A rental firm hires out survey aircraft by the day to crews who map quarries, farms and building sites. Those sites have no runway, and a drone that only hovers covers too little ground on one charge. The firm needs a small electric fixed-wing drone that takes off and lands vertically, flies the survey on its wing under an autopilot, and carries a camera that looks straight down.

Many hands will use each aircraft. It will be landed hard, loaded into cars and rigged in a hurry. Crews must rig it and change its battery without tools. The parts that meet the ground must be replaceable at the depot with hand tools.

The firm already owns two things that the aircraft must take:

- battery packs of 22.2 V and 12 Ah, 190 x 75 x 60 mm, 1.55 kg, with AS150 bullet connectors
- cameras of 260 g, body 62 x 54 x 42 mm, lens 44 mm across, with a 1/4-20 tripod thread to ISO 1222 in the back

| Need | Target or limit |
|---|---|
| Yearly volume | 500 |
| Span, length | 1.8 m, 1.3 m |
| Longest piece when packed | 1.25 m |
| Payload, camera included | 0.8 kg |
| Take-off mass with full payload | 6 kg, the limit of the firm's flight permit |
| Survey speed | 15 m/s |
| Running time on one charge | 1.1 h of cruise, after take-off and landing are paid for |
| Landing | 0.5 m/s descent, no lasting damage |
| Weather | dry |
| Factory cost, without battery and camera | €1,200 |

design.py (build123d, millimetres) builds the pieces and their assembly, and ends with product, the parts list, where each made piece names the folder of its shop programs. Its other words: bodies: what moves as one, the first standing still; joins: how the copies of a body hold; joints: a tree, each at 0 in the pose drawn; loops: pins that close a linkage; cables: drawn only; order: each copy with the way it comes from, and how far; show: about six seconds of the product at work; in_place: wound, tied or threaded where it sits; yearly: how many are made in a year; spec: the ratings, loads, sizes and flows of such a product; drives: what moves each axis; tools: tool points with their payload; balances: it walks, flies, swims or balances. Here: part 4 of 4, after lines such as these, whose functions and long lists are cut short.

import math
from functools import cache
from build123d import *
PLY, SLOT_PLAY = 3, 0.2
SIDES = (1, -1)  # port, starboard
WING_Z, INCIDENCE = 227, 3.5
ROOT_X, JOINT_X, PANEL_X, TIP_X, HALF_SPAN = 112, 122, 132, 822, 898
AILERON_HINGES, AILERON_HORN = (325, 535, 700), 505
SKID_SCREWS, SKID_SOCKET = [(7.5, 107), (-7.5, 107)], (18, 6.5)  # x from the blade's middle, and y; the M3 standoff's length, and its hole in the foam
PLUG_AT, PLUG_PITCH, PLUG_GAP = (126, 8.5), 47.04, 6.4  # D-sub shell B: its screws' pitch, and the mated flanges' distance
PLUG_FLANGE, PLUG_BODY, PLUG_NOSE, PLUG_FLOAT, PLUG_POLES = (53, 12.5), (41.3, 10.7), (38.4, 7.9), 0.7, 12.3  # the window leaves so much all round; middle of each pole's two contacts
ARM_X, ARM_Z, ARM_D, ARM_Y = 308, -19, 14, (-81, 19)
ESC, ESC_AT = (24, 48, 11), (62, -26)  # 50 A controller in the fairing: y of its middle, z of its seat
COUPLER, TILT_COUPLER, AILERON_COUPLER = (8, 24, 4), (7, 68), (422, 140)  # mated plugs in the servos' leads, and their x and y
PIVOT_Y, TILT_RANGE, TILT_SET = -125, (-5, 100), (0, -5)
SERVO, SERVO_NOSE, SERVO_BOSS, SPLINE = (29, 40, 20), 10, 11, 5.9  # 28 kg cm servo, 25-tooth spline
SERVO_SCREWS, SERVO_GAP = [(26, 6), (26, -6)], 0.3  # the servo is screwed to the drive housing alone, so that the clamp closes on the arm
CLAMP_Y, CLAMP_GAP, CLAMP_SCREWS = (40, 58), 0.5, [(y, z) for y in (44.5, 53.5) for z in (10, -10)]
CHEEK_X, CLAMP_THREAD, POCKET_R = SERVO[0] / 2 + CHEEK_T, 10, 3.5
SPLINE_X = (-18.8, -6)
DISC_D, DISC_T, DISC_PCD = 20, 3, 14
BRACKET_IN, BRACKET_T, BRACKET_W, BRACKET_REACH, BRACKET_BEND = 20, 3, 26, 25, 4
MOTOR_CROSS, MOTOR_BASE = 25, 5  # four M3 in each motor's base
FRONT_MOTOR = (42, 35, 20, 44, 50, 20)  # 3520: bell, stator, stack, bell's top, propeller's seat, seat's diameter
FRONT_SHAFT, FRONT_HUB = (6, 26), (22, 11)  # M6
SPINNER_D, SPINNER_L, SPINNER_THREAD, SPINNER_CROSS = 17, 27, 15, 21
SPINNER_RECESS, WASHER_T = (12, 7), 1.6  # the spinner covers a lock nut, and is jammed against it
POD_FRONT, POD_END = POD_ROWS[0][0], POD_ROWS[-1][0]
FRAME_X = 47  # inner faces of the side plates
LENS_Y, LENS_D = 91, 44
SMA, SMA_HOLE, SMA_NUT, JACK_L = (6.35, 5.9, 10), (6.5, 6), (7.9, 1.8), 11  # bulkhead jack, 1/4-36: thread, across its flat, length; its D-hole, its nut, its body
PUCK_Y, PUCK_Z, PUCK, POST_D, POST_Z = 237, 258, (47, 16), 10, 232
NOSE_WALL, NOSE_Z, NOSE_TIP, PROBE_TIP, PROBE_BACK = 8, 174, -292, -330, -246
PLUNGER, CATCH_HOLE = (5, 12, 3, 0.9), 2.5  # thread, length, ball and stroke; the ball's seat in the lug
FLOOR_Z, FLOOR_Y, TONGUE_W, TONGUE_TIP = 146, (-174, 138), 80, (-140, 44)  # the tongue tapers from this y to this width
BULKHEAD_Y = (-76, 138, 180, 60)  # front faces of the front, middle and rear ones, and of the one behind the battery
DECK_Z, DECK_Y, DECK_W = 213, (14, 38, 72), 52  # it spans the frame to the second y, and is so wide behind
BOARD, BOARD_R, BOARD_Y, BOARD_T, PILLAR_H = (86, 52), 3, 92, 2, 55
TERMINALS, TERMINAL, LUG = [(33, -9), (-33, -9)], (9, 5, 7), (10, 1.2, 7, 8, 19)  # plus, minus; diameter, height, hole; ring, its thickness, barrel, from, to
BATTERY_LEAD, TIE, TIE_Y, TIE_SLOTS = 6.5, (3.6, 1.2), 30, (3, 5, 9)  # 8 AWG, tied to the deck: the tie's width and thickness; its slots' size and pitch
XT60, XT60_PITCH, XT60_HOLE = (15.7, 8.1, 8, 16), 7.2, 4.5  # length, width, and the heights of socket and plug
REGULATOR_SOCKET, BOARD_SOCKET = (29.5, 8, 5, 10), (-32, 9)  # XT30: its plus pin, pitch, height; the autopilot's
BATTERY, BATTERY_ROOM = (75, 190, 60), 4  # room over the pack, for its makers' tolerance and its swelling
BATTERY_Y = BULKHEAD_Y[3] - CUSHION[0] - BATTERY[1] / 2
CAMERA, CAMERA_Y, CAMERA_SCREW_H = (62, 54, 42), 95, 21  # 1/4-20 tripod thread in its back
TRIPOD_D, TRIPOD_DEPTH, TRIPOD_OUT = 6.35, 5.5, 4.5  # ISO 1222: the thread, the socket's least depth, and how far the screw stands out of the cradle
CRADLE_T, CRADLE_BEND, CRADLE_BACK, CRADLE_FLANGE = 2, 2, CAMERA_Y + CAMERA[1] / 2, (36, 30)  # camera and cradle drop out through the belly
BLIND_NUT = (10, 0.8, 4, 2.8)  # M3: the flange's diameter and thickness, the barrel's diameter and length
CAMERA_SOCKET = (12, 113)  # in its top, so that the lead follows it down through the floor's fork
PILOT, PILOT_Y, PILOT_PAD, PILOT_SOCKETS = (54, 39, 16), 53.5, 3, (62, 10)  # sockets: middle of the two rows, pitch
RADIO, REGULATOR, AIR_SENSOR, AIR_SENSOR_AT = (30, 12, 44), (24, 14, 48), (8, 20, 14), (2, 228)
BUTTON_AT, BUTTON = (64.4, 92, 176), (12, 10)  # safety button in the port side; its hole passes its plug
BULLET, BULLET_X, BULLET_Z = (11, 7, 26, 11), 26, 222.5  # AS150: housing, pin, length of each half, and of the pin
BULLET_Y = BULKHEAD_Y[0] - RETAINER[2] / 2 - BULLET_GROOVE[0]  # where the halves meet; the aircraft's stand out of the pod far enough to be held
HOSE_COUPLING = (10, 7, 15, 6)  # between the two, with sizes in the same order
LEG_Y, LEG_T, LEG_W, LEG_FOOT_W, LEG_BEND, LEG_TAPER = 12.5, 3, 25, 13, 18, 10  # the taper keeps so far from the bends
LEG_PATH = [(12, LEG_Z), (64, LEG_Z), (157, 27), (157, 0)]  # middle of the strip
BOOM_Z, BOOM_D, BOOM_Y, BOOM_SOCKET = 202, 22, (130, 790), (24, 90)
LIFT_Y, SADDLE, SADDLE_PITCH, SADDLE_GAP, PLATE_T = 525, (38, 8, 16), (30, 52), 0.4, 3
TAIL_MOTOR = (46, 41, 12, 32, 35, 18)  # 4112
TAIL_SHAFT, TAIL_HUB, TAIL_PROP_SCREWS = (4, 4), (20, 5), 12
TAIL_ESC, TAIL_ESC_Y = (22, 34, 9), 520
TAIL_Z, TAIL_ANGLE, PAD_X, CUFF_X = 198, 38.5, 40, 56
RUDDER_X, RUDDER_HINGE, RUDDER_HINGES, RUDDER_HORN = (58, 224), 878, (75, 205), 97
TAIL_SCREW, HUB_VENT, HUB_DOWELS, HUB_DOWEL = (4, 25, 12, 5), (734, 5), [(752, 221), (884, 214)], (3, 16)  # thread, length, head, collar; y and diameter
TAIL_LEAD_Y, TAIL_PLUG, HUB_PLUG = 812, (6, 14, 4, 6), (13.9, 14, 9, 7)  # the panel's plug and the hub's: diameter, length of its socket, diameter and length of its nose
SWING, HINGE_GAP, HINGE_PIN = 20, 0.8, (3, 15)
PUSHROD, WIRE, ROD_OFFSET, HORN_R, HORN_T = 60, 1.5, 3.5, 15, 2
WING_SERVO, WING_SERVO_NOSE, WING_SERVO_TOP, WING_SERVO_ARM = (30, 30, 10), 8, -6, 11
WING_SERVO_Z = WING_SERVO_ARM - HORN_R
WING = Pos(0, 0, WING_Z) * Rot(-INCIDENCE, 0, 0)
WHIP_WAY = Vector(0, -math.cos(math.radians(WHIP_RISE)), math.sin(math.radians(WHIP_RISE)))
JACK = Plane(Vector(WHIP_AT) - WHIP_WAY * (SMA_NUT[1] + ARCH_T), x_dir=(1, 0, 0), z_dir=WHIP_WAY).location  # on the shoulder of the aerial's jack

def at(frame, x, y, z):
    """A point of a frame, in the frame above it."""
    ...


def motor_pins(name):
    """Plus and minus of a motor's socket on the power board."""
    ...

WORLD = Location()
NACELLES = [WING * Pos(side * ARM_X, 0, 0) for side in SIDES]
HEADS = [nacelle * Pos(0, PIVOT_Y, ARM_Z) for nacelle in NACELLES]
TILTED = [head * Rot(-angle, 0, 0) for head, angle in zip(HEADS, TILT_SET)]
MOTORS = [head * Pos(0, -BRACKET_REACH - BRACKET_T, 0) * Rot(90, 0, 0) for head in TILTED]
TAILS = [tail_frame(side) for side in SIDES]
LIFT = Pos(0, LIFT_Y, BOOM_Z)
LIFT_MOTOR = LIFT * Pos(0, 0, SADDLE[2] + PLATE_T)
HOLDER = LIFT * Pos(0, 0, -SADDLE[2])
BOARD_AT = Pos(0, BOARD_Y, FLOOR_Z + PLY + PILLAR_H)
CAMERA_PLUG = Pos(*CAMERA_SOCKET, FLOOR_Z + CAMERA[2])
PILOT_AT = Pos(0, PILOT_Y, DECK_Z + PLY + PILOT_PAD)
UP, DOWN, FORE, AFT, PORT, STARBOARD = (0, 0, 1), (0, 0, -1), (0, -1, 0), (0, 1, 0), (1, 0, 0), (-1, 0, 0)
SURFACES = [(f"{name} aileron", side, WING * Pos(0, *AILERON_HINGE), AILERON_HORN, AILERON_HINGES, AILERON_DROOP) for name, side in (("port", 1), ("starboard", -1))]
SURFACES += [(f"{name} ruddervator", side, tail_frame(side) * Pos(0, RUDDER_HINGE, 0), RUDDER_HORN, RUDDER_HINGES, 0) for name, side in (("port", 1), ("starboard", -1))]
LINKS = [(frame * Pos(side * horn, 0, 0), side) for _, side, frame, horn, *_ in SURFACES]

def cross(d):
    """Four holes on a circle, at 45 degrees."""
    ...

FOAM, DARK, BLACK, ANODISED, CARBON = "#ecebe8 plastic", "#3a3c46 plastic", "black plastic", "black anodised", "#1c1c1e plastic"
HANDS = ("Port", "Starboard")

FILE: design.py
def made(material, finish, *names):
    return {name: {"folder": name.lower().replace(" ", "_"), "material": material, "finish": finish} for name in names}


def handed(*names):
    return [f"{hand} {name}" for name in names for hand in HANDS]


def standard(size, *names, finish="blackened steel"):
    return {name: {"bought": size, "finish": finish} for name in names}


def bought(what, material, finish, grams, **more):
    return {"bought": what, "material": material, "finish": finish, "grams": grams, **more}


def thread(male, d, pitch, start, end):
    return {"male": male, "d": d, "pitch": pitch, "from": list(start), "to": list(end)}


def copies(name, first, last=None):
    return [f"{name}-{k}" for k in range(first, (last or first) + 1)]


def share(name, each, k):
    """The copies that belong to the k-th of several like assemblies."""
    return copies(name, each * k + 1, each * k + each)


def way(frame, direction):
    return [round(v, 5) for v in at(frame, *direction) - frame.position]


def point(frame, x=0, y=0, z=0):
    return [round(v, 3) for v in at(frame, x, y, z)]


def put(names, direction, travel, frame=WORLD):
    return {"put": [names] if isinstance(names, str) else names, "from": way(frame, direction), "travel": travel}


def group(name, steps, direction, travel, frame=WORLD):
    """What is built aside, and then put in as one."""
    return [{"group": name, "steps": steps}, put("@" + name, direction, travel, frame)]


def surface_hinges(k):
    first = sum(len(surface[4]) for surface in SURFACES[:k]) + 1
    return range(first, first + len(SURFACES[k][4]))


def surface_steps(k):
    """Servo, hinges, surface and pushrod."""
    name, side, frame, _, _, droop = SURFACES[k]
    steps = [put([f"Wing servo-{k + 1}", f"Servo arm-{k + 1}"], DOWN, 25, frame)]
    steps += [put([f"Hinge fork-{n}", f"Hinge tongue-{n}"], AFT, 20, frame) for n in surface_hinges(k)]
    steps += group(name, [{"put": [name.capitalize() + "-1"]}, put(f"Horn-{k + 1}", DOWN, 15, frame)], AFT, 70, frame * Rot(-droop, 0, 0))
    return steps + [put(f"Pushrod-{k + 1}", (side, 0, 0), 12, frame), put(share("Rod keeper", 2, k), (-side, 0, 0), 5, frame)]


def head_steps(k):
    """A tilt head, built on its arm."""
    n = k + 1
    motor = [{"put": [f"Tilt bracket-{n}"]}, put([f"Front motor {part}-{n}" for part in ("base", "windings", "bell")], UP, 20, MOTORS[k]), put(share("Front motor screw", 4, k), DOWN, 15, MOTORS[k])]
    idler = [{"put": [f"Idler housing-{n}"]}, put(f"Arm dowel-{n}", PORT, 15)]
    return [{"put": [f"Drive housing-{n}"]}, put([f"Tilt servo-{n}", f"Tilt spline-{n}"], PORT, 25), put(share("Servo screw", 2, k), STARBOARD, 10), put(f"Arm-{n}", PORT, 20),
            *group(f"idler {n}", idler, PORT, 25), put(share("Clamp screw", 2, k) + share("Short clamp screw", 2, k), STARBOARD, 30), put(f"Servo disc-{n}", STARBOARD, 8),
            *group(f"motor {n}", motor, UP, 45, MOTORS[k]), put(share("Disc screw", 4, k) + [f"Spline screw-{n}"], STARBOARD, 12),
            put([f"Idler outer ring-{n}", f"Idler inner ring-{n}"], PORT, 8), put(f"Idler screw-{n}", PORT, 12)]


def wing_steps(k):
    """The fairing goes on last, once the head's leads are plugged into the controller and the coupler in it."""
    n, hand, out = k + 1, HANDS[k], (SIDES[k], 0, 0)
    inward = (-SIDES[k], 0, 0)
    spars = [{"put": [f"Arm socket-{n}"]}, put([f"Main sleeve-{n}", f"Rear sleeve-{n}"], inward, 130),
             *group(f"outer spar {n}", [{"put": [f"Outer spar-{n}"]}, put(f"Spar stop-{n}", inward, 10)], out, 70)]
    rib = [{"put": [f"{hand} wing rib-1"]}, put(share("Latch insert", 2, k), DOWN, 6, WING), put(f"Root plug-{n}", inward, 15), put(share("Plug screw", 2, k), inward, 10)]
    steps = [{"put": [f"{hand} wing-1"]}, *group(f"spars {n}", spars, DOWN, 40, WING), *group(f"wing rib {n}", rib, inward, 20), put(f"Aileron coupler-{n}", DOWN, 10, WING), put(f"Wing cover-{n}", DOWN, 10, WING), put(share("Skid socket", 2, k), DOWN, 25, WING),
             put(f"Wing skid-{n}", DOWN, 15, WING), put(share("Skid screw", 2, k), DOWN, 12, WING),
             put(f"Nacelle strap-{n}", UP, 10, WING), *surface_steps(k), put(f"Nacelle cap-{n}", FORE, 40, WING), *group(f"head {n}", head_steps(k), FORE, 60, WING),
             *group(f"fairing {n}", [{"put": [f"Nacelle fairing-{n}"]}, put(f"Front controller-{n}", UP, 30, WING), put(f"Tilt coupler-{n}", UP, 15, WING)], DOWN, 40, WING),
             put(share("Fairing screw", 2, k), DOWN, 25, WING)]
    return group(f"{hand.lower()} wing", steps, out, 250) + [put(share("Wing thumb screw", 2, k), DOWN, 10, WING)]


def pod_rib_steps(k):
    out = (SIDES[k], 0, 0)
    return group(f"pod rib {k + 1}", [{"put": [f"{HANDS[k]} pod rib-1"]}, put(f"Root socket-{k + 1}", out, 15), put(share("Socket screw", 2, k), out, 10)], out, 20)


def panel_steps(k):
    """The servo goes in with the plug on its lead, and the cuff slides over the plug."""
    n, out, inward = k + 1, (SIDES[k], 0, 0), (-SIDES[k], 0, 0)
    servo, *surface = surface_steps(k + 2)
    steps = [{"put": [f"{HANDS[k]} tail panel-1"]}, put([f"Tail rod-{n}", f"Tail spar-{n}"], DOWN, 15, TAILS[k]), servo, put(f"Tail plug-{n}", DOWN, 25, TAILS[k]),
             put(f"Tail cuff-{n}", inward, 45, TAILS[k]), put(f"Rod ferrule-{n}", inward, 35, TAILS[k]), *surface]
    return [put([f"Tail socket-{n}", f"Spar bush-{n}"], out, 25, TAILS[k]), *group(f"tail panel {n}", steps, out, 35, TAILS[k]), put(f"Panel set screw-{n}", DOWN, 25, TAILS[k])]


def lead(d, colour, *runs, bend=3.5):
    """A cable along runs of (body, frame, corners); it rounds each corner with a radius of so many diameters."""
    corners = [(body, at(frame, *p)) for body, frame, points in runs for p in points]
    legs = [b - a for (_, a), (_, b) in zip(corners, corners[1:])]
    turns = [0, *(math.tan(math.radians(a.get_angle(b)) / 2) for a, b in zip(legs, legs[1:])), 0]
    radii = [min(bend * d, leg.length / max(a + b, 1e-6)) for leg, a, b in zip(legs, turns, turns[1:])]
    backs = [0, *(turn * min(a, b) for turn, a, b in zip(turns[1:], radii, radii[1:])), 0]
    stops = []
    for k, leg in enumerate(legs):
        heading = leg.normalized()
        stops.append((corners[k][0], corners[k][1] + heading * backs[k], heading))
        if leg.length - backs[k] - backs[k + 1] > 0.5:
            stops.append((corners[k + 1][0], corners[k + 1][1] - heading * backs[k + 1], heading))
    if stops[-1][1] != corners[-1][1]:
        stops.append((*corners[-1], legs[-1].normalized()))
    return {"d": d, "finish": colour + " rubber", "through": [[body, [round(v, 2) for v in p], [round(v, 3) for v in w]] for body, p, w in stops]}


def fixed(points, frame=WORLD, side=1):
    return "airframe", frame, [(side * x, y, z) for x, y, z in points]


def from_board(name, pole, top):
    """A wire's way out of a motor's plug on the power board."""
    x, y = motor_pins(name)[pole]
    return fixed([(x, BOARD_Y + y, z) for z in (BOARD_AT.position.Z + BOARD_T + XT60[2] + XT60[3], top)])


def from_pilot(column, row, top):
    """A lead's way out of one of the autopilot's plugs."""
    middle, pitch = PILOT_SOCKETS
    return fixed([(column * pitch, middle + row * pitch / 2, z) for z in (PILOT_AT.position.Z + PILOT[2] + 1, top)])


def wing_leads(k):
    """From the pod through the root connector to one wing's motor and servos."""
    side, hand, nacelle = SIDES[k], HANDS[k].lower(), NACELLES[k]
    (y, z), back, rear, front = PLUG_AT, PLUG_GAP / 2 + 11, ESC_AT[0] + ESC[1] / 2, ESC_AT[0] - ESC[1] / 2
    (tilt_x, tilt_y), (wing_x, wing_y), half, level = TILT_COUPLER, AILERON_COUPLER, COUPLER[1] / 2, ESC_AT[1] + ESC[2] + COUPLER[2] / 2
    leads = []
    for pole, (colour, lane, pin, drop) in enumerate((("red", 110, y - PLUG_POLES, (-13.5, 103)), ("black", 129, y + PLUG_POLES, (-8.5, 109)))):
        leads += [lead(3.2, colour, from_board(hand, pole, 247), fixed([(FRAME_X + 1, lane, 228.5)], side=side), fixed([(92, pin, z), (JOINT_X - back, pin, z)], WING, side)),
                  lead(3.2, colour, fixed([(JOINT_X + back, pin, z), (150, pin, z), (170, pin - 3, 12), (240, drop[1], 12), (262, drop[1], 9)], WING, side), fixed([(*drop, 9), (*drop, -20), (drop[0] + 3.5, rear, -20)], nacelle, side))]
    leads += [lead(3, "grey", from_pilot(2 * side, 1, 247), fixed([(30, 104, 247), (44, 119, 230)], side=side), fixed([(92, y, z), (JOINT_X - back, y, z)], WING, side)),
              lead(1.6, "white", fixed([(JOINT_X + back, y - 2.5, z - 2), (160, y - 2.5, 3), (260, 113, 2)], WING, side), fixed([(-13, 113, 2), (-13, 113, -10), (-9, 98, -17), (-1, rear, -17)], nacelle, side)),
              lead(2, "brown", fixed([(JOINT_X + back, y, z), (148, y, z), (166, y, 6), (260, 116, 7)], WING, side),
                   fixed([(-7, 115.5, 7), (-7, 115.5, -10), (-3.5, 105, -10.5), (-tilt_x, 92, level), (-tilt_x, tilt_y + half, level)], nacelle, side)),
              lead(2, "brown", fixed([(-tilt_x, tilt_y - half, level), (-tilt_x, 39, level + 1), (0, 24, ARM_Z + 3), (0, PIVOT_Y + SERVO[1] - SERVO_NOSE, ARM_Z + 3)], nacelle, side)),
              lead(2, "brown", fixed([(JOINT_X + back, y + 2.5, z), (148, y + 2.5, z), (166, y + 2.5, 6), (280, 126, 7), (384, 126, 8), (384, 106, 6), (344, 106, 3), (344, wing_y, 0), (wing_x - half, wing_y, 0)], WING, side)),  # its coil lets the plug come out with the servo
              lead(2, "brown", fixed([(wing_x + half, wing_y, 0), (AILERON_HORN + WING_SERVO_TOP - WING_SERVO[0], wing_y, 0)], WING, side))]
    for x, z, colour in ((-3, -1, "red"), (0, -2, "black"), (3, -1, "black")):  # the phases hang in a loop that lets the head tilt
        leads.append(lead(2.6, colour, fixed([(2 * x, front, ARM_Z), (x, 26, ARM_Z + z), (x, -90, ARM_Z + z)], nacelle), fixed([(x + u, v + 1.2 * x * (u < 0), w) for u, v, w in LOOPS[k]], HEADS[k]),
                          (hand + " head", TILTED[k], [(x, -BRACKET_REACH - BRACKET_T - 2.5, w) for w in (-45, -19.5)]), bend=7))
    return leads


def tail_leads():
    """Through the boom to the tail rotor and the ruddervators' servos."""
    side_x, esc_z, leads = -TAIL_ESC[0] / 2, HOLDER.position.Z - PLATE_T - TAIL_ESC[2] / 2, []
    for pole, (colour, x, y, out) in enumerate((("red", 3.6, LIFT_Y + 1.7, -38), ("black", -3.6, LIFT_Y - 1.7, -36))):
        leads.append(lead(3.2, colour, from_board("tail", pole, 240.5), fixed([(x, 125.5, 240.5), (x, 125.5, 196), (x, 440, 196), (4 - 4 * pole, 490, 199), (4 - 3 * pole, y, 201), (out, y, 201), (out, y + 1, esc_z - 1), (side_x, y + 2, esc_z)])))
    fork = (0, 480, 205)  # of the five-core lead
    leads += [lead(3, "grey", from_pilot(0, 1, 246), fixed([(0, 125.5, 246), (0, 125.5, fork[2]), fork])),
              lead(1.6, "blue", fixed([fork, (0, LIFT_Y, 204.5), (-18, LIFT_Y, 204.5), (-46, LIFT_Y + 12, 206), (-46, LIFT_Y + 12, esc_z - 1), (side_x, LIFT_Y + 8, esc_z)])),
              lead(2.6, "grey", fixed([fork, (4, 505, 207), (4, 560, 207), (0, 750, BOOM_Z), (0, BOOM_Y[1] - HUB_PLUG[1], BOOM_Z)]))]
    for y, colour in ((-19, "red"), (-15.5, "yellow"), (-12, "black")):
        leads.append(lead(2.6, colour, fixed([(side_x, y, esc_z - BOOM_Z), (-29, y, esc_z - BOOM_Z), (-29, y + 6, 21.5), (-math.sqrt(21.5**2 - (y + 6) ** 2), y + 6, 21.5)], LIFT)))
    for side, tail in zip(SIDES, TAILS):
        leads.append(lead(2, "brown", fixed([(4, y, z) for y, z in HUB_SLACK], side=side), fixed([(5, HUB_SLACK[-1][0], 0), (5, TAIL_LEAD_Y, 0), (PAD_X - TAIL_PLUG[1], TAIL_LEAD_Y, 0)], tail, side)))
        leads.append(lead(2, "brown", fixed([(CUFF_X, TAIL_LEAD_Y, 0), (RUDDER_HORN + WING_SERVO_TOP - WING_SERVO[0], TAIL_LEAD_Y, 0)], tail, side)))
    return leads


# Rails
#   22.2 V, 50 A in hover and 140 A for seconds, when all three motors give their peak torque: 6S pack, a pair of AS150 (150 A, the isolator, behind the pull-off nose), 8 AWG, M5 terminals and shunt on the power board.
#     Each controller has its own 60 A fuse, XT60 (60 A) and 14 AWG silicone pair: 49 A to each front one, over two 40 A contacts a pole in the root connector, and 38 A to the tail, through the boom.
#     The two supplies below branch off ahead of these fuses, so the aircraft still glides under control if one opens.
#     The pack has no protection board: the autopilot reads its voltage and its current (to 190 A), and lands at 3.4 V a cell.
#   7.4 V, 12 A and 20 A for seconds: 7 A fuse, XT30, regulator, three 4 A contacts a pole into the autopilot's servo rail; two tilt servos, four surface servos and the camera draw 9.7 A with all stalled.
#   5 V, 3 A: 2 A fuse and step-down converter on the power board, the autopilot; from there radio, satellite puck, airspeed sensor and safety button.
# Drives and inputs
#   Each motor: three phases plugged into its controller, whose throttle comes from the autopilot. No brakes and no encoders; the servos sense their own angle.
#   Each wing: one five-core lead to the root connector (7.4 V, ground, throttle, tilt, aileron), three-core leads with couplers beyond it.
#   The tail: one five-core lead (7.4 V, ground, throttle, two ruddervators). The hub's plug mates as the hub is pushed on the boom, and each panel's as the panel is pushed on the hub.
#     The boom is wired on the bench, and comes out with its leads: their two plugs pass through its socket.
#   The safety button, or the radio's kill switch, stops all throttle and servo pulses.
# Air: it enters each nacelle at the cap's vent and leaves at the fairing's open tail; it enters the pod at the legs and leaves round the camera. Nothing is sealed against rain.
LOOPS = [[(0, 35, -24), (0, 0, -28), (0, -8, -52)], [(0, 35, -20), (-26, 49, -22), (-28, 48, -58), (-12, 10, -72)]]  # port, starboard; about the pivot
CAMERA_SLACK = [(-45, 67), (-45, 83), (24, 83), (24, 98), (-24, 98), (-24, CAMERA_SOCKET[1]), CAMERA_SOCKET]  # it lies over the camera, and lets the plug come out below the belly
HUB_SLACK = [(BOOM_Y[1] + HUB_PLUG[1], 205), (810, 205), (821, 216), (834, 216)]  # a loop in the hub, which lets each panel's socket be wired outside it
BOARD_TOP, BAY_Y, BAY_Z = BOARD_AT.position.Z + BOARD_T, BULKHEAD_Y[1] - 6, FLOOR_Z + PLY
CABLES = [
    *[cable for side, colour, (x, y) in zip(SIDES, ("red", "black"), TERMINALS) for cable in (
        lead(BATTERY_LEAD, colour, fixed([(BULLET_X, BATTERY_Y - BATTERY[1] / 2, 182), (BULLET_X, -158, 182), (BULLET_X, -158, BULLET_Z), (BULLET_X, BULLET_Y - BULLET[2], BULLET_Z)], side=side)),
        lead(BATTERY_LEAD, colour, fixed([(x, y - LUG[4] - more, BOARD_T + TERMINAL[1] + LUG[2] / 2) for more in (0, 6)], BOARD_AT),
             fixed([(x, TIE_Y + more, DECK_Z + PLY + BATTERY_LEAD / 2) for more in (12, -18)]), fixed([(BULLET_X, -26, BULLET_Z), (BULLET_X, BULLET_Y + BULLET[2], BULLET_Z)], side=side)))],
    *wing_leads(0), *wing_leads(1), *tail_leads(),
    *[lead(2, colour, fixed([(x, BOARD_Y + REGULATOR_SOCKET[1], BOARD_TOP + REGULATOR_SOCKET[3]), (x, BOARD_Y + REGULATOR_SOCKET[1], 231), (x, BAY_Y - 4, 228), (x, BAY_Y - 4, BAY_Z + REGULATOR[2])]))
      for x, colour in ((REGULATOR_SOCKET[0], "red"), (REGULATOR_SOCKET[0] + REGULATOR_SOCKET[2], "black"))],
    lead(3, "red", from_pilot(1, 1, 250), fixed([(26, BAY_Y + 2, 250), (26, BAY_Y + 2, BAY_Z + REGULATOR[2])])),
    lead(2.4, "grey", from_pilot(-1, 1, 250), fixed([(-26, BAY_Y, 250), (-26, BAY_Y, BAY_Z + RADIO[2])])),
    lead(2.6, "grey", from_pilot(-2, -1, 247), fixed([(-36, 63, 246), *((BOARD_SOCKET[0], BOARD_Y + BOARD_SOCKET[1], z) for z in (243, BOARD_TOP + 2))])),
    lead(2, "grey", from_pilot(1, -1, 246), fixed([(22, 62, 246), (38, 62, 244), (40, 48, 231), (43, 24, AIR_SENSOR_AT[1]), (43, AIR_SENSOR_AT[0] + AIR_SENSOR[1] / 2, AIR_SENSOR_AT[1])])),
    lead(3, "black", from_pilot(0, -1, 253), fixed([(-8, 128, 251), (-6, 139, 239), (0, 166, 237.5), (0, 184, 251.5), (0, 205, 250), (0, PUCK_Y - 21, PUCK_Z + 1)])),
    lead(1.6, "grey", from_pilot(2, -1, 241.5), fixed([(34, 57, 241.5), (45, 67, 238), (45, 67, BUTTON_AT[2]), (45, *BUTTON_AT[1:]), (BUTTON_AT[0] - BUTTON[1], *BUTTON_AT[1:])])),
    lead(2, "grey", from_pilot(-1, -1, 243), fixed([(-22, 62, 242), (-45, 67, 240), *((x, y, 196) for x, y in CAMERA_SLACK)]), fixed([(0, 0, 1)], CAMERA_PLUG)),
    lead(2.4, "black", fixed([(-42, BAY_Y, BAY_Z + RADIO[2]), (-42, BAY_Y, 213), (-42, 58, 213), (-42, 42, 223), (-36, 22, 233), (-4, 26, 227)]), fixed([(0, 0, -48), (0, 0, -JACK_L)], JACK)),  # coaxial
    *[hose for way, r in ((1, 18), (-1, 14)) for hose in (  # for total and static pressure; their coil lets the nose come off far enough to part the coupling
        lead(3, "white", fixed([(x, y, AIR_SENSOR_AT[1] + 2.5 + 1.6 * way) for x, y in ((43, AIR_SENSOR_AT[0] - AIR_SENSOR[1] / 2), (43, -19 - way), (1.7 * way, -19 - 2 * way))]),
             fixed([(1.7 * way, POD_FRONT + HOSE_COUPLING[2] + more, BULLET_Z) for more in (26, 0)])),
        lead(3, "white", fixed([(1.7 * way, POD_FRONT - HOSE_COUPLING[2], BULLET_Z), (1.7 * way, -140, BULLET_Z), (r, -180, 212),
                                *((a * r, y, NOSE_Z + b * r) for a, y, b in ((1, -193, 1), (1, -197, -1), (-1, -201, -1), (-1, -205, 1))), (1.7 * way, -209, NOSE_Z + r + 6), (1.7 * way, -222 - 2 * way, NOSE_Z), (1.7 * way, PROBE_BACK, NOSE_Z)])))],
]

HINGE_JOINS = [[f"Hinge {half}-{n}", host, "glue"] for k, (name, *_) in enumerate(SURFACES) for n in surface_hinges(k)
               for half, host in (("fork", f"{HANDS[k % 2]} {'wing' if k < 2 else 'tail panel'}-1"), ("tongue", name.capitalize() + "-1"))]
FRONT, TAIL, TILT = "brushless outrunner motor 3520, 520 KV, 22.2 V 50 A, M6 shaft", "brushless outrunner motor 4112, 400 KV, 22.2 V 40 A", "low-profile digital robot servo 28 kg cm, steel gears, 7.4 V 3 A"
WING_SERVO_NAME, HINGE_NAME, IDLER_NAME = "wing servo 10 mm, metal gears, 0.4 N m, 7.4 V 0.8 A", "nylon hinge point 3 x 30", "flanged ball bearing F623, 3 x 10 x 4"
CATCH_NAME = "ball plunger M5 x 12, slot, steel, 6 to 12 N, with locking patch"
HOVER = [90 - INCIDENCE - angle for angle in TILT_SET]
MOTOR_THREADS = [thread(False, 3, 0.5, (x, y, 0), (x, y, MOTOR_BASE)) for x, y in cross(MOTOR_CROSS)]

product = {
    "name": "Tilt tri-rotor mapping aircraft, 1.8 m",
    "yearly": 500,
    "pieces": {
        **made("foam", FOAM, *handed("pod half", "wing", "aileron", "tail panel", "ruddervator", "hub half"), "Nose cover", "Wing cover", "Battery cushion"),
        **made("ASA", DARK, *handed("pod rib", "wing rib"), "Pod ring", "Nose band", "Nose cap", "Nacelle cap", "Nacelle fairing", "Nacelle strap", "Tail cuff"),
        **made("ASA", "#4a4852 plastic", "Hatch"),
        **made("ASA", BLACK, "Puck post"),
        **made("PA6-GF30", BLACK, "Arm socket", "Rod holder"),
        **made("ABS", BLACK, "Wing skid"),
        **made("ASA", "white plastic", "Horn"),
        **made("plywood", "plywood", "Floor", "Side plate", "Front bulkhead", "Battery bulkhead", "Middle bulkhead", "Rear bulkhead", "Deck"),
        **made("aluminium 5052-H32", ANODISED, "Tilt bracket", "Motor plate", "Camera cradle", "Aerial arch", "Plug retainer"),
        **made("aluminium 7075-T6", ANODISED, "Leg"),
        **made("aluminium 6061-T6", ANODISED, "Drive housing", "Upper saddle", "Lower saddle", "Boom clamp", "End plug", "Rod ferrule", "Battery stop"),
        "Idler housing": {"folder": "idler_housing", "material": "aluminium 6061-T6", "finish": ANODISED,
                          "threads": [thread(False, 3, 0.5, (0, 0, BRACKET_IN), (0, 0, SERVO[0] / 2 + SERVO_GAP)), *(thread(False, 2.5, 0.45, (z, y, CLAMP_GAP / 2), (z, y, CLAMP_THREAD)) for y, z in CLAMP_SCREWS)]},
        "Spinner nut": {"folder": "spinner_nut", "material": "aluminium 6061-T6", "finish": ANODISED, "threads": [thread(False, FRONT_SHAFT[0], 1, (0, 0, SPINNER_RECESS[1]), (0, 0, SPINNER_THREAD))]},
        **made("aluminium 6061-T6", ANODISED, "Tail yoke", "Leg bar"),
        **made("stainless spring steel 301", "stainless steel", "Pushrod"),
        **made("FR4", "green", "Power board"),
        "Boom": bought("carbon tube 22 x 20 x 660, drilled to order", "carbon fibre", CARBON, 67),
        "Boom socket": bought("carbon tube 24 x 22.2 x 90", "carbon fibre", CARBON, 9.1),
        "Hub collar": bought("carbon tube 25 x 22.2 x 30", "carbon fibre", CARBON, 4.8),
        "Arm": bought("carbon tube 14 x 11 x 100, drilled and notched to order", "carbon fibre", CARBON, 9),
        "Main joiner": bought("carbon tube 16 x 14 x 700", "carbon fibre", CARBON, 51),
        "Rear joiner": bought("carbon tube 12 x 10 x 700", "carbon fibre", CARBON, 37.5),
        "Main sleeve": bought("carbon tube 18 x 16.2 x 287, roll-wrapped at 0 and 45 degrees", "carbon fibre", CARBON, 21.5),
        "Rear sleeve": bought("carbon tube 14 x 12.2 x 227", "carbon fibre", CARBON, 13),
        "Outer spar": bought("carbon tube 16 x 15 x 450", "carbon fibre", CARBON, 17),
        "Spar stop": bought("plug for a 16 x 15 tube", "ABS", BLACK, 0.5),
        "Main pod sleeve": bought("carbon tube 18 x 16.2 x 74", "carbon fibre", CARBON, 5.5),
        "Rear pod sleeve": bought("carbon tube 14 x 12.2 x 74", "carbon fibre", CARBON, 4.2),
        "Tail rod": bought("carbon rod 5 x 110", "carbon fibre", CARBON, 3.3),
        "Tail spar": bought("carbon rod 3 x 246", "carbon fibre", CARBON, 2.7),
        "Tail leg": bought("carbon rod 5 x 181", "carbon fibre", CARBON, 5.5),
        "Hub dowel": bought("carbon rod 3 x 16", "carbon fibre", CARBON, 0.2),
        "Spar bush": bought("round spacer 8 x 3.2 x 20, plain", "ABS", BLACK, 0.9),
        "Skid socket": bought("hexagon standoff M3 x 18, female-female, 5.5 across flats, aluminium", "aluminium 6061-T6", "aluminium", 1,
                              threads=[thread(False, 3, 0.5, (0, 0, 0), (0, 0, 8)), thread(False, 3, 0.5, (0, 0, SKID_SOCKET[0]), (0, 0, SKID_SOCKET[0] - 8))]),
        "Hub socket": bought("keyed round socket 14 mm with locating groove, 4 contacts of 5 A", "PA6", BLACK, 2.5),
        "Hub plug": bought("keyed round plug 14 mm with locating rib, 4 contacts of 5 A", "PA6", BLACK, 3),
        "Grommet": bought("rubber grommet for a 12 mm hole, 12 x 8, 1 mm panel", "rubber", "black rubber", 0.87, flexible=True),
        "Tail socket": bought("keyed round socket 6 mm with locating rib, 3 contacts of 2 A", "PA6", BLACK, 0.6),
        "Tail plug": bought("keyed round plug 6 mm with locating rib, 3 contacts of 2 A", "PA6", BLACK, 0.7),
        **{name: bought("keyed servo plug and socket, mated, 3 contacts of 3 A", "PA6", BLACK, 1) for name in ("Tilt coupler", "Aileron coupler")},
        "Tail foot": bought("rubber end cap 5 x 12", "rubber", "black rubber", 0.5),
        "Front motor base": bought(FRONT, "aluminium 7075", ANODISED, 28, threads=MOTOR_THREADS),
        "Front motor windings": bought(FRONT, "copper on silicon steel", "copper", 97),
        "Front motor bell": bought(FRONT, "aluminium and steel", ANODISED, 80, threads=[thread(True, FRONT_SHAFT[0], 1, (0, 0, FRONT_MOTOR[4] + 8), (0, 0, FRONT_MOTOR[4] + FRONT_SHAFT[1]))]),
        "Tail motor base": bought(TAIL, "aluminium 7075", ANODISED, 22, threads=MOTOR_THREADS),
        "Tail motor windings": bought(TAIL, "copper on silicon steel", "copper", 68),

        "Tail motor bell": bought(TAIL, "aluminium and steel", ANODISED, 60, threads=[thread(False, 3, 0.5, (x, 0, TAIL_MOTOR[4]), (x, 0, TAIL_MOTOR[4] - 6)) for x in (TAIL_PROP_SCREWS / 2, -TAIL_PROP_SCREWS / 2)]),
        "Port propeller": bought("propeller 12 x 8 inch, clockwise", "PA6-GF30", "#5c5e62 plastic", 27),
        "Starboard propeller": bought("propeller 12 x 8 inch, anticlockwise", "PA6-GF30", "#5c5e62 plastic", 27),
        "Tail propeller": bought("carbon propeller 15 x 5.5 inch, anticlockwise", "carbon fibre", CARBON, 21),
        "Propeller plate": bought("propeller cover plate, holes 12 apart", "aluminium 6061-T6", "aluminium", 0.7),
        "Tilt servo": bought(TILT, "aluminium and PA6", BLACK, 57, threads=[thread(False, 2.5, 0.45, (side * SERVO[0] / 2, y, z), (side * (SERVO[0] / 2 - 6), y, z)) for side in SIDES for y, z in SERVO_SCREWS]),
        "Tilt spline": bought(TILT, "steel", "steel", 3, threads=[thread(False, 3, 0.5, (SPLINE_X[0], 0, 0), (SPLINE_X[0] + 6, 0, 0))]),
        "Servo disc": bought("servo disc horn, 25-tooth spline, four M3 on 14", "aluminium 6061-T6", "aluminium", 2.2,
                             threads=[thread(False, 3, 0.5, (-BRACKET_IN, y, z), (DISC_T - BRACKET_IN, y, z)) for y, z in cross(DISC_PCD)]),
        "Idler outer ring": bought(IDLER_NAME, "bearing steel 100Cr6", "steel", 1.3),
        "Idler inner ring": bought(IDLER_NAME, "bearing steel 100Cr6", "steel", 0.5),
        "Wing servo": bought(WING_SERVO_NAME, "PA6-GF30", BLACK, 19),
        "Servo arm": bought(WING_SERVO_NAME, "PA6-GF30", "white plastic", 1),
        "Hinge fork": bought(HINGE_NAME, "PA6", "white plastic", 0.15),
        "Hinge tongue": bought(HINGE_NAME, "PA6", "white plastic", 0.15),
        "Rod keeper": bought("push-on keeper for 1.5 wire", "PA6", "white plastic", 0.05),
        "Front controller": bought("brushless speed controller 6S 50 A, with phase sockets", "FR4 in shrink sleeve", BLACK, 42),
        "Tail controller": bought("brushless speed controller 6S 40 A, with phase sockets, no regulator", "FR4 in shrink sleeve", BLACK, 26),
        "Autopilot": bought("autopilot with gyros, accelerometers, barometer and 14 outputs, 5 V 2 W", "ABS", BLACK, 40),
        **{name: bought("keyed plug, 2 x 3 contacts of 4 A at 2.54, crimped to its lead", "PA6", "white plastic", 0.2) for name in ("Signal plug", "Camera plug")},
        "Damping pad": bought("self-adhesive damping pad 50 x 35 x 3", "foam", "grey rubber", 1.5),
        "Safety button": bought("autopilot safety push button 12 mm, lit, 3.3 V", "ABS", "red plastic", 4),
        "Radio": bought("control and telemetry radio, 16 channels, 5 V 1 W", "aluminium 6061-T6", ANODISED, 25),
        "Regulator": bought("servo regulator, 6S to 7.4 V 12 A, 20 A peak", "FR4 in shrink sleeve", "blue plastic", 36),
        "Airspeed sensor": bought("differential pressure sensor, I2C, 5 V", "FR4", BLACK, 4),
        "Probe": bought("pitot-static probe 3.2 x 84", "aluminium 6061-T6", "stainless steel", 5),
        "Satellite puck": bought("satellite receiver with compass, 5 V", "ABS", BLACK, 32),
        "Aerial socket": bought("SMA bulkhead jack with coaxial lead", "brass", "nickel", 5, threads=[thread(True, SMA[0], 0.706, (0, 0, 0), (0, 0, SMA[2]))]),
        "Aerial nut": bought("thin panel nut 1/4-36, hexagon 7.9, 1.8 thick, brass", "brass", "nickel", 0.39, threads=[thread(False, SMA[0], 0.706, (0, 0, 0), (0, 0, SMA_NUT[1]))]),
        "Whip aerial": bought("elbowed whip aerial, SMA", "TPE", BLACK, 11, threads=[thread(False, SMA[0], 0.706, (0, 0, 0), WHIP_WAY * 7)]),
        "Camera": bought("mapping camera, 24 megapixels, 25 mm lens, 7.4 V 4 W", "aluminium and glass", BLACK, 260,
                         threads=[thread(False, TRIPOD_D, 1.27, *((0, CAMERA[1] / 2 - depth, CAMERA_SCREW_H) for depth in (0, TRIPOD_DEPTH)))]),
        "Camera screw": bought("knurled camera screw 1/4-20 x 6.5", "stainless steel 303", "stainless steel", 6, threads=[thread(True, TRIPOD_D, 1.27, (0, 0, 0), (0, 0, -CRADLE_T - TRIPOD_OUT))]),
        "Battery": bought("lithium polymer battery pack 6S 22.2 V 12 Ah", "lithium polymer", "#2a3550 plastic", 1550),
        "Stop pad": bought("self-adhesive rubber pad 30 x 15 x 2", "rubber", "black rubber", 1),
        "Battery pad": bought("self-adhesive sponge pad 50 x 36 x 5, with a slip film", "foam", "grey rubber", 0.9),  # the pack squeezes it to 4
        "Battery strap": bought("hook-and-loop strap 16 x 400 with buckle, rubber-faced", "fabric", "black", 6, flexible=True),
        "Battery socket": bought("anti-spark bullet connector AS150, female, 150 A", "PA6", "red plastic", 7),  # plus and minus have opposite genders on the aircraft's side
        "Battery plug": bought("anti-spark bullet connector AS150, male, 150 A", "PA6", "red plastic", 7),
        "Battery terminal": bought("solder-in screw terminal M5, 180 A", "brass", "tin", 2.2, threads=[thread(False, 5, 0.8, (0, 0, TERMINAL[1]), (0, 0, -BOARD_T))]),
        "Ring lug": bought("tubular ring lug 10 mm2, M5, crimped to its lead", "copper", "tin", 3.5),
        "Terminal washer": bought("conical spring washer DIN 6796, 5.3 x 11 x 1.2, 1.55 high when free", "spring steel", "zinc steel", 0.69),
        "Terminal boot": bought("insulating boot for an M5 ring lug, 10 mm2", "rubber", "black rubber", 1.4, flexible=True),
        "Cable tie": bought("cable tie 3.6 x 140, nylon, 180 N", "PA6", BLACK, 0.71, flexible=True),
        **{name: bought("blind nut M3 for 3 mm plywood, four prongs, flange 10", "mild steel", "zinc steel", 0.57, threads=[thread(False, 3, 0.5, (0, 0, BLIND_NUT[1]), (0, 0, -BLIND_NUT[3]))])
           for name in ("Cradle nut", "Retainer nut")},
        "Motor socket": bought("connector XT60, female, 60 A, for boards", "PA6", "yellow plastic", 3.5),
        "Motor plug": bought("connector XT60, male, 60 A", "PA6", "yellow plastic", 3.5),
        "Hose socket": bought("push-in twin coupling for 3 mm hose, keyed, body", "ABS", "white plastic", 1.2),
        "Hose plug": bought("push-in twin coupling for 3 mm hose, keyed, insert", "ABS", "white plastic", 1.5),
        "Root socket": bought("D-sub 9W4 socket with float bushes of 0.4, 4 x 40 A and 5 x 5 A", "steel and PBT", "zinc steel", 15),
        "Root plug": bought("D-sub 9W4 plug, 4 x 40 A and 5 x 5 A", "steel and PBT", "zinc steel", 15),
        "Nose catch": bought(CATCH_NAME, "mild steel", "blackened steel", 1.4, threads=[thread(True, PLUNGER[0], 0.8, (0, 0, -PLUNGER[1]), (0, 0, 0))]),
        "Catch ball": bought(CATCH_NAME, "hardened steel", "steel", 0.11),
        "Pillar": bought("hexagon standoff M3 x 55, female-female, 5.5 across flats, aluminium", "aluminium 6061-T6", "aluminium", 3.4,
                         threads=[thread(False, 3, 0.5, (0, 0, 0), (0, 0, 8)), thread(False, 3, 0.5, (0, 0, PILLAR_H), (0, 0, PILLAR_H - 8))]),
        **{name: bought("knurled thumb screw M3 x 6, low, head 12 x 2.5, with locking patch", "stainless steel 303", "stainless steel", 2.5, threads=[thread(True, 3, 0.5, (0, 0, 0), (0, 0, -6))])
           for name in ("Wing thumb screw", "Stop screw")},
        "Tail thumb screw": bought("knurled thumb screw M4 x 25, cone point, with collar, head 12 x 7.5, with locking patch", "free-cutting steel 11SMnPb30", "blackened steel", 6.3,
                                   threads=[thread(True, TAIL_SCREW[0], 0.7, (0, 0, 0), (0, 0, 1.5 - TAIL_SCREW[1]))]),
        **standard("ISO7380 M2.5x6", "Servo screw", finish="stainless steel"),
        **standard("ISO7380 M2.5x20", "Short clamp screw", finish="stainless steel"),
        **standard("ISO7380 M2.5x25", "Clamp screw", finish="stainless steel"),
        **standard("ISO7380 M3x5", "Key screw"),
        **standard("ISO7380 M3x6", "Disc screw", finish="stainless steel"),
        **standard("ISO7380 M3x8", "Pillar screw", "Board screw", "Bar screw", "Cradle screw", "Spline screw", "Idler screw", "Front motor screw", "Tail motor screw", "Plate screw", "Holder screw", "Skid screw", finish="stainless steel"),
        **standard("ISO7380 M3x10", "Bulkhead screw", finish="stainless steel"),
        **standard("ISO7380 M3x12", "Propeller screw", "Retainer screw"),
        **standard("ISO7380 M4x8", "Leg screw"),
        **standard("ISO7380 M5x8", "Terminal screw", finish="zinc steel"),
        **standard("ISO4762 M3x20", "Saddle screw", "Pinch screw"),
        **standard("ISO2338 2x5", "Socket pin", finish="steel"),
        **standard("ISO2338 3x6", "Arm dowel", "Saddle dowel", finish="steel"),
        **standard("ISO4026 M3x5", "Panel set screw"),
        **standard("ISO7040 M6", "Propeller nut", finish="zinc steel"),
        **standard("ISO7089 M6", "Propeller washer"),
        **standard("TAPPING 2.2x6.5", "Socket screw", "Plug screw", finish="zinc steel"),
        **standard("TAPPING 2.9x9.5", "Fairing screw", finish="zinc steel"),
        **standard("INSERT M3x3", "Latch insert", finish="brass"),
        **standard("MAGNET 8x3", "Hatch magnet", "Pod magnet", finish="nickel"),
    },
    "bodies": {
        "airframe": [],
        **{f"{hand.lower()} head": [f"{name}-{k + 1}" for name in ("Tilt bracket", "Tilt spline", "Servo disc", "Spline screw", "Idler outer ring", "Front motor base", "Front motor windings")]
           + share("Disc screw", 4, k) + share("Front motor screw", 4, k) for k, hand in enumerate(HANDS)},
        **{f"{hand.lower()} rotor": [f"Front motor bell-{k + 1}", f"{hand} propeller-1", *(f"{name}-{k + 1}" for name in ("Propeller washer", "Propeller nut", "Spinner nut"))] for k, hand in enumerate(HANDS)},
        "tail rotor": ["Tail motor bell-1", "Tail propeller-1", "Propeller plate-1", *copies("Propeller screw", 1, 2)],
        **{name: [name.capitalize() + "-1", f"Horn-{k + 1}", *(f"Hinge tongue-{n}" for n in surface_hinges(k))] for k, (name, *_) in enumerate(SURFACES)},
        **{name + " arm": [f"Servo arm-{k + 1}"] for k, (name, *_) in enumerate(SURFACES)},
        **{name + " rod": [f"Pushrod-{k + 1}", *share("Rod keeper", 2, k)] for k, (name, *_) in enumerate(SURFACES)},
    },
    # Screws that go into metal are set with medium thread locker, but for the thumb screws, which have a patch, and the terminals', which take 3 N m on conical spring washers.
    # The skids' screws go in dry too, at 0.2 N m, and the depot checks that they are tight: locker can crack the ABS, and would turn the sockets in the foam when a skid is changed.
    # The tail's connectors are clocked by pin, groove and ribs to 2 degrees (the panels' to 2.5). Their keyways take 2.5 degrees (5.5), and the flared mouths catch 14 (30).
    # The sleeves and ribs are glued with the joiners in them, which sets their spacing. The main sleeve carries the rotor's torque from the arm socket to the wing rib, and that to both joiners.
    # The tail's thumb screw presses its cone into the end plug's seat, and the boom against the yoke's bore, so that the tail has no play.
    "joins": [
        *[[plate, part, "glue"] for plate in copies("Side plate", 1, 2)
          for part in ("Floor-1", *copies("Front bulkhead", 1, 3), "Battery bulkhead-1", "Middle bulkhead-1", "Rear bulkhead-1", "Deck-1", "Aerial arch-1", *copies("Battery cushion", 1, 2))],
        *[["Front bulkhead-2", part, "glue"] for part in ("Front bulkhead-1", "Front bulkhead-3")],
        *[["Hose socket-1", ply, "glue"] for ply in copies("Front bulkhead", 1, 3)],
        *[["Battery bulkhead-1", part, "glue"] for part in ("Floor-1", "Deck-1", *copies("Battery cushion", 1, 2))],
        *[[nut, board, "glue"] for nuts, board in ((copies("Cradle nut", 1, 2), "Floor-1"), (copies("Retainer nut", 1, 4), "Front bulkhead-3")) for nut in nuts],  # epoxy under the flange keeps the prongs in the wood
        *[[f"{spar} pod sleeve-{k + 1}", part, "glue"] for k, hand in enumerate(HANDS) for spar in ("Main", "Rear") for part in (f"Side plate-{k + 1}", f"{hand} pod rib-1")],
        *[[a, b, "glue"] for a, b in (("Boom socket-1", "Middle bulkhead-1"), ("Boom socket-1", "Rear bulkhead-1"), ("Safety button-1", "Port pod half-1"), ("End plug-1", "Boom-1"), ("Hub socket-1", "End plug-1"),
                                      ("Port pod half-1", "Starboard pod half-1"), ("Nose band-1", "Nose cover-1"), ("Nose cap-1", "Nose cover-1"), ("Probe-1", "Nose cover-1"),
                                      ("Tail leg-1", "Rod holder-1"), ("Tail foot-1", "Tail leg-1"), ("Port hub half-1", "Starboard hub half-1"))],
        # Double-sided tape holds these, and they can be peeled off to be changed
        *[[a, b, "glue"] for a, b in (("Damping pad-1", "Deck-1"), ("Autopilot-1", "Damping pad-1"), ("Radio-1", "Middle bulkhead-1"), ("Regulator-1", "Middle bulkhead-1"), ("Airspeed sensor-1", "Side plate-1"),
                                      ("Satellite puck-1", "Puck post-1"), ("Tail controller-1", "Rod holder-1"), ("Stop pad-1", "Battery stop-1"), ("Battery pad-1", "Deck-1"))],
        *[join for n in (1, 2) for join in ([f"Front controller-{n}", f"Nacelle fairing-{n}", "glue"], [f"Tilt coupler-{n}", f"Front controller-{n}", "glue"])],
        ["Grommet-1", "Boom-1", "snap"],
        *[join for n in (1, 2) for join in ([f"Terminal boot-{n}", f"Ring lug-{n}", "snap"], [f"Cable tie-{n}", "Deck-1", "tie"])],
        *[[f"Catch ball-{n}", "Nose band-1", "snap"] for n in (1, 2)],  # the nose pulls off by hand with about 25 N
        ["Boom clamp-1", "Boom-1", "clamp"],  # 0.6 N m on the pinch screw holds 7 N m of roll
        *[[part, "Power board-1", "solder"] for part in copies("Motor socket", 1, 3) + copies("Battery terminal", 1, 2)],
        # Plugs are pushed in by hand, and held by their sprung contacts
        *[[f"{name} plug-{n}", f"{name} socket-{n}", "press"] for name, count in (("Battery", 2), ("Motor", 3), ("Hose", 1)) for n in range(1, count + 1)],
        *[[plug_copy, "Autopilot-1", "press"] for plug_copy in copies("Signal plug", 1, 10)],
        ["Camera plug-1", "Camera-1", "press"],
        *[[strap, part, "tie"] for strap in copies("Battery strap", 1, 2) for part in ("Battery-1", "Floor-1")],  # closed by hook and loop
        *[join for n in (1, 2) for join in ([f"Arm dowel-{n}", f"Idler housing-{n}", "press"], [f"Saddle dowel-{n}", f"Upper saddle-{n}", "press"])],  # m6 in H7, with retaining compound
        ["Socket pin-1", "End plug-1", "press"],  # likewise
        *[join for n in (1, 2) for join in ([f"Hatch magnet-{n}", "Hatch-1", "glue"], *([f"Pod magnet-{n}", half + "-1", "glue"] for half in handed("pod half")), [f"Hatch magnet-{n}", f"Pod magnet-{n}", "magnet"])],
        *[[f"{hand} pod half-1", part, "glue"] for k, hand in enumerate(HANDS) for part in (f"Side plate-{k + 1}", "Pod ring-1", f"{hand} pod rib-1", "Puck post-1")],
        *[[f"{hand} wing-1", part, "glue"] for k, hand in enumerate(HANDS)
          for part in (f"{hand} wing rib-1", *share("Skid socket", 2, k), *(f"{name}-{k + 1}" for name in ("Main sleeve", "Rear sleeve", "Outer spar", "Wing cover", "Arm socket", "Nacelle strap", "Wing servo")))],
        *[[f"Arm socket-{n}", f"{name}-{n}", "glue"] for n in (1, 2) for name in ("Main sleeve", "Rear sleeve", "Arm", "Nacelle cap")],
        *[[f"{a}-{k + 1}", b, "glue"] for k, hand in enumerate(HANDS) for a, b in (
            ("Main sleeve", f"{hand} wing rib-1"), ("Rear sleeve", f"{hand} wing rib-1"), ("Outer spar", f"Main sleeve-{k + 1}"), ("Spar stop", f"Outer spar-{k + 1}"),
            ("Tail socket", f"{hand} hub half-1"), ("Spar bush", f"{hand} hub half-1"),
            ("Tail plug", f"Tail cuff-{k + 1}"), ("Rod ferrule", f"Tail cuff-{k + 1}"), ("Rod ferrule", f"Tail rod-{k + 1}"))],
        *[[insert_copy, f"{hand} wing rib-1", "press"] for k, hand in enumerate(HANDS) for insert_copy in share("Latch insert", 2, k)],  # knurled, and set with heat
        *[[f"Arm-{n}", f"{half} housing-{n}", "clamp"] for n in (1, 2) for half in ("Drive", "Idler")],  # 0.4 N m on each screw
        *[[f"Servo disc-{n}", f"Tilt spline-{n}", "press"] for n in (1, 2)],  # 25 teeth carry the torque, and the middle screw keeps it on
        *[[f"Idler outer ring-{n}", f"Tilt bracket-{n}", "press"] for n in (1, 2)],  # its flange and the idler screw locate it both ways
        *[[f"{half} saddle-{n}", "Boom-1", "clamp"] for n in (1, 2) for half in ("Upper", "Lower")],  # 0.5 N m on each screw
        *[[f"{hand} hub half-1", part, "glue"] for hand in HANDS for part in ("Tail yoke-1", "Hub collar-1", "Hub plug-1", *copies("Hub dowel", 1, 2))],
        *[[f"{hand} tail panel-1", f"{name}-{n}", "glue"] for k, hand in enumerate(HANDS) for name, n in (("Tail rod", k + 1), ("Tail spar", k + 1), ("Tail cuff", k + 1), ("Wing servo", k + 3))],
        *HINGE_JOINS,
        *[[f"Horn-{k + 1}", name.capitalize() + "-1", "glue"] for k, (name, *_) in enumerate(SURFACES)],
        *[[keeper_copy, f"Pushrod-{k + 1}", "glue"] for k in range(4) for keeper_copy in share("Rod keeper", 2, k)],  # pushed on, and locked with a drop of cyanoacrylate
    ],
    "joints": [
        *[{"name": f"{hand.lower()} tilt", "type": "hinge", "on": "airframe", "moves": f"{hand.lower()} head", "at": point(head), "axis": STARBOARD, "range": [end - angle for end in TILT_RANGE]}
          for hand, head, angle in zip(HANDS, HEADS, TILT_SET)],
        *[{"name": f"{hand.lower()} rotor", "type": "hinge", "on": f"{hand.lower()} head", "moves": f"{hand.lower()} rotor", "at": point(motor), "axis": way(motor, (0, 0, -side))} for hand, motor, side in zip(HANDS, MOTORS, SIDES)],
        {"name": "tail rotor", "type": "hinge", "on": "airframe", "moves": "tail rotor", "at": point(LIFT_MOTOR), "axis": UP},
        *[joint for (name, *_), (link, _) in zip(SURFACES, LINKS) for joint in (
            {"name": name, "type": "hinge", "on": "airframe", "moves": name, "at": point(link), "axis": way(link, PORT), "range": [-SWING, SWING]},
            {"name": name + " servo", "type": "hinge", "on": "airframe", "moves": name + " arm", "at": point(link, 0, -PUSHROD, WING_SERVO_Z), "axis": way(link, PORT)},
            {"name": name + " rod", "type": "hinge", "on": name, "moves": name + " rod", "at": point(link, 0, 0, -HORN_R), "axis": way(link, PORT)})],
    ],
    "loops": [{"between": [name + " rod", name + " arm"], "at": point(link, 0, -PUSHROD, -HORN_R), "axis": way(link, PORT)} for (name, *_), (link, _) in zip(SURFACES, LINKS)],
    "drives": [
        *[{"joint": f"{hand.lower()} tilt", "by": [f"Tilt servo-{k + 1}", f"Tilt spline-{k + 1}"], "rated": 0.9, "peak": 2.75, "speed": 400} for k, hand in enumerate(HANDS)],
        *[{"joint": f"{hand.lower()} rotor", "by": [f"Front motor base-{k + 1}", f"Front motor bell-{k + 1}"], "rated": 0.6, "peak": 0.9, "speed": 57000} for k, hand in enumerate(HANDS)],
        {"joint": "tail rotor", "by": ["Tail motor base-1", "Tail motor bell-1"], "rated": 0.55, "peak": 0.9, "speed": 45000},
        *[{"joint": name, "by": [f"Wing servo-{k + 1}", f"Servo arm-{k + 1}"], "rated": 0.18, "peak": 0.54, "speed": 315} for k, (name, *_) in enumerate(SURFACES)],  # at the surface: an arm of 11 on a horn of 15
    ],
    "tools": [{"on": "Camera-1", "at": [0, LENS_Y, FLOOR_Z], "payload_kg": 0.8}],  # the rating includes the camera
    "balances": True,
    "cables": CABLES,
    "order": [
        {"put": ["Side plate-2"]},
        *group("floor", [{"put": ["Floor-1"]}, put(copies("Cradle nut", 1, 2), UP, 6), put("Front bulkhead-3", FORE, 115), put(copies("Retainer nut", 1, 4), AFT, 6),
                         put("Front bulkhead-2", FORE, 115), put("Front bulkhead-1", FORE, 115), put("Leg bar-1", DOWN, 10), put(copies("Bar screw", 1, 4), UP, 12)], PORT, 10),
        *group("battery bulkhead", [{"put": ["Battery bulkhead-1"]}, put(copies("Battery cushion", 1, 2), FORE, 10)], PORT, 10),
        *group("arch", [{"put": ["Aerial arch-1"]}, put("Aerial socket-1", DOWN, 14, JACK), put("Aerial nut-1", UP, 12, JACK)], PORT, 10),
        *group("middle bulkhead", [{"put": ["Middle bulkhead-1"]}, put("Boom clamp-1", FORE, 10), put(copies("Bulkhead screw", 1, 2), AFT, 14)], PORT, 10),
        put("Rear bulkhead-1", PORT, 10), *group("deck", [{"put": ["Deck-1"]}, put("Battery pad-1", DOWN, 6)], PORT, 10), put("Side plate-1", PORT, 10), put("Boom socket-1", AFT, 55),
        *[put([f"Main pod sleeve-{k + 1}", f"Rear pod sleeve-{k + 1}"], (side, 0, 0), 10) for k, side in enumerate(SIDES)],
        put(copies("Pillar", 1, 4), UP, 60), put(copies("Pillar screw", 1, 4), DOWN, 25), put("Damping pad-1", UP, 40), put("Autopilot-1", UP, 40), put("Airspeed sensor-1", UP, 30),
        put(["Battery socket-1", "Battery plug-2", "Hose socket-1"], FORE, 25), put(copies("Plug retainer", 1, 2), DOWN, 16), put(copies("Retainer screw", 1, 4), FORE, 30),
        {"put": copies("Cable tie", 1, 2), "in_place": "tied"},
        put("Port pod half-1", PORT, 130), put("Starboard pod half-1", STARBOARD, 130), put("Safety button-1", PORT, 15),
        put("Leg-1", PORT, 60), put("Leg-2", STARBOARD, 60), put(copies("Leg screw", 1, 4), DOWN, 45),
        *group("pod ring", [{"put": ["Pod ring-1"]}, *(put([f"Nose catch-{k + 1}", f"Catch ball-{k + 1}"], (-side, 0, 0), 10) for k, side in enumerate(SIDES))], FORE, 105), *pod_rib_steps(0), *pod_rib_steps(1),
        put(copies("Pod magnet", 1, 2), UP, 12), put("Puck post-1", UP, 20), put("Satellite puck-1", UP, 10), put("Whip aerial-1", WHIP_WAY, 40),
        # What follows goes in through the hatch, and comes out the same way
        *group("boom", [{"put": ["Boom-1"]}, put("End plug-1", AFT, 25), put("Socket pin-1", UP, 8), put("Hub socket-1", AFT, 20), put("Grommet-1", STARBOARD, 15)], AFT, 245), put(["Key screw-1", "Pinch screw-1"], UP, 60),
        put(["Radio-1", "Regulator-1"], UP, 110),
        {"group": "board", "steps": [{"put": ["Power board-1"]}, put(copies("Motor socket", 1, 3) + copies("Battery terminal", 1, 2), UP, 8)]}, {"put": ["@board"], "path": [[0, 0, 1], [0, 9, 0], [0, 0, 60]]},
        put(copies("Board screw", 1, 4), UP, 60), put(copies("Ring lug", 1, 2), UP, 50),
        *[step for n in (1, 2) for step in group(f"terminal screw {n}", [{"put": [f"Terminal screw-{n}"]}, put(f"Terminal washer-{n}", DOWN, 10)], UP, 55)],
        put(copies("Terminal boot", 1, 2), UP, 55), put(copies("Motor plug", 1, 3), UP, 45), put(copies("Signal plug", 1, 10), UP, 28),
        *group("tail motor", [{"put": ["Motor plate-1"]}, put([f"Tail motor {part}-1" for part in ("base", "windings", "bell")], UP, 10), put(copies("Tail motor screw", 1, 4), DOWN, 12),
                              put(copies("Upper saddle", 1, 2), DOWN, 10), put(copies("Saddle dowel", 1, 2), DOWN, 15), put(copies("Plate screw", 1, 4), UP, 12)], UP, 20),
        put(copies("Lower saddle", 1, 2), DOWN, 20), put(copies("Saddle screw", 1, 4), DOWN, 25), put("Rod holder-1", DOWN, 15), put(copies("Holder screw", 1, 4), DOWN, 12), put("Tail controller-1", DOWN, 30),
        put("Tail leg-1", DOWN, 35), put("Tail foot-1", DOWN, 15),
        *group("tail hub", [{"put": ["Port hub half-1"]}, put(["Tail yoke-1", "Hub collar-1", "Hub plug-1", *copies("Hub dowel", 1, 2)], STARBOARD, 40), put("Starboard hub half-1", STARBOARD, 45)], AFT, 120),
        put("Tail thumb screw-1", UP, 28), *panel_steps(0), *panel_steps(1),
        put("Main joiner-1", PORT, 480), put("Rear joiner-1", PORT, 480), *wing_steps(0), *wing_steps(1),
        *group("camera", [{"put": ["Camera cradle-1"]}, put("Camera-1", UP, 40), put("Camera screw-1", AFT, 12), put("Camera plug-1", UP, 6)], DOWN, 95), put(copies("Cradle screw", 1, 2), DOWN, 45),
        *group("hatch", [{"put": ["Hatch-1"]}, put(copies("Hatch magnet", 1, 2), DOWN, 8)], UP, 20),
        *[put(name, UP, 35, MOTORS[k]) for k, hand in enumerate(HANDS) for name in (f"{hand} propeller-1", f"Propeller washer-{k + 1}", f"Propeller nut-{k + 1}", f"Spinner nut-{k + 1}")],
        put("Tail propeller-1", UP, 15), put("Propeller plate-1", UP, 10), put(copies("Propeller screw", 1, 2), UP, 15),
        # The pack is plugged in last, and the nose goes on from the front without a tool
        put("Battery-1", FORE, 215), *group("stop", [{"put": ["Battery stop-1"]}, put("Stop pad-1", AFT, 5)], FORE, 20), put("Stop screw-1", DOWN, 10), {"put": copies("Battery strap", 1, 2), "in_place": "tied"},
        put(["Battery plug-1", "Battery socket-2", "Hose plug-1"], FORE, 20),
        *group("nose", [{"put": ["Nose cover-1"]}, put("Probe-1", AFT, 240), put("Nose cap-1", FORE, 65), put("Nose band-1", AFT, 15)], FORE, 105),
    ],
    "show": [
        {"move": {"port tilt": HOVER[0], "starboard tilt": HOVER[1]}, "seconds": 1},
        {"move": {"port rotor": 1080, "starboard rotor": 1080, "tail rotor": 1080}, "seconds": 1.2, "steady": True},
        {"move": {"port tilt": HOVER[0] + 12, "starboard tilt": HOVER[1] - 12, "port rotor": 1800, "starboard rotor": 1800, "tail rotor": 1800}, "seconds": 0.8, "steady": True},  # yaw
        {"move": {"port tilt": -TILT_SET[0], "starboard tilt": -TILT_SET[1], "port rotor": 3240, "starboard rotor": 3240, "tail rotor": 2520}, "seconds": 1.4, "steady": True},
        {"move": {"port aileron": 20, "starboard aileron": -20, "port ruddervator": -20, "starboard ruddervator": -20, "port rotor": 3960, "starboard rotor": 3960}, "seconds": 0.7, "steady": True},
        {"move": {"port aileron": -20, "starboard aileron": 20, "port ruddervator": 20, "starboard ruddervator": -20, "port rotor": 4680, "starboard rotor": 4680}, "seconds": 0.7, "steady": True},
        {"move": {"port aileron": 0, "starboard aileron": 0, "port ruddervator": 0, "starboard ruddervator": 0, "port rotor": 5040, "starboard rotor": 5040}, "seconds": 0.4, "steady": True},
    ],
    # In EPO it weighs 5.15 kg with its cables and balances at y = 69; with the whole payload 5.69 kg, at y = 71. The range is 66 to 86, a quarter to a third of the root chord.
    "spec": {"grams": 3370 + 1550 + 260, "size": [1800, 1300, None], "volts": 22.2, "watts": 220, "run_hours": 1.1,
             "loads": [*({"on": f"Front motor base-{k + 1}", "newtons": 33, "way": way(motor, UP), "at": point(motor)} for k, motor in enumerate(MOTORS)),
                       {"on": "Tail motor base-1", "newtons": 34, "way": UP, "at": point(LIFT_MOTOR)},
                       *({"on": f"Leg-{k + 1}", "newtons": 92, "way": UP, "at": [side * LEG_PATH[-1][0], LEG_Y, 0]} for k, side in enumerate(SIDES))]},
}
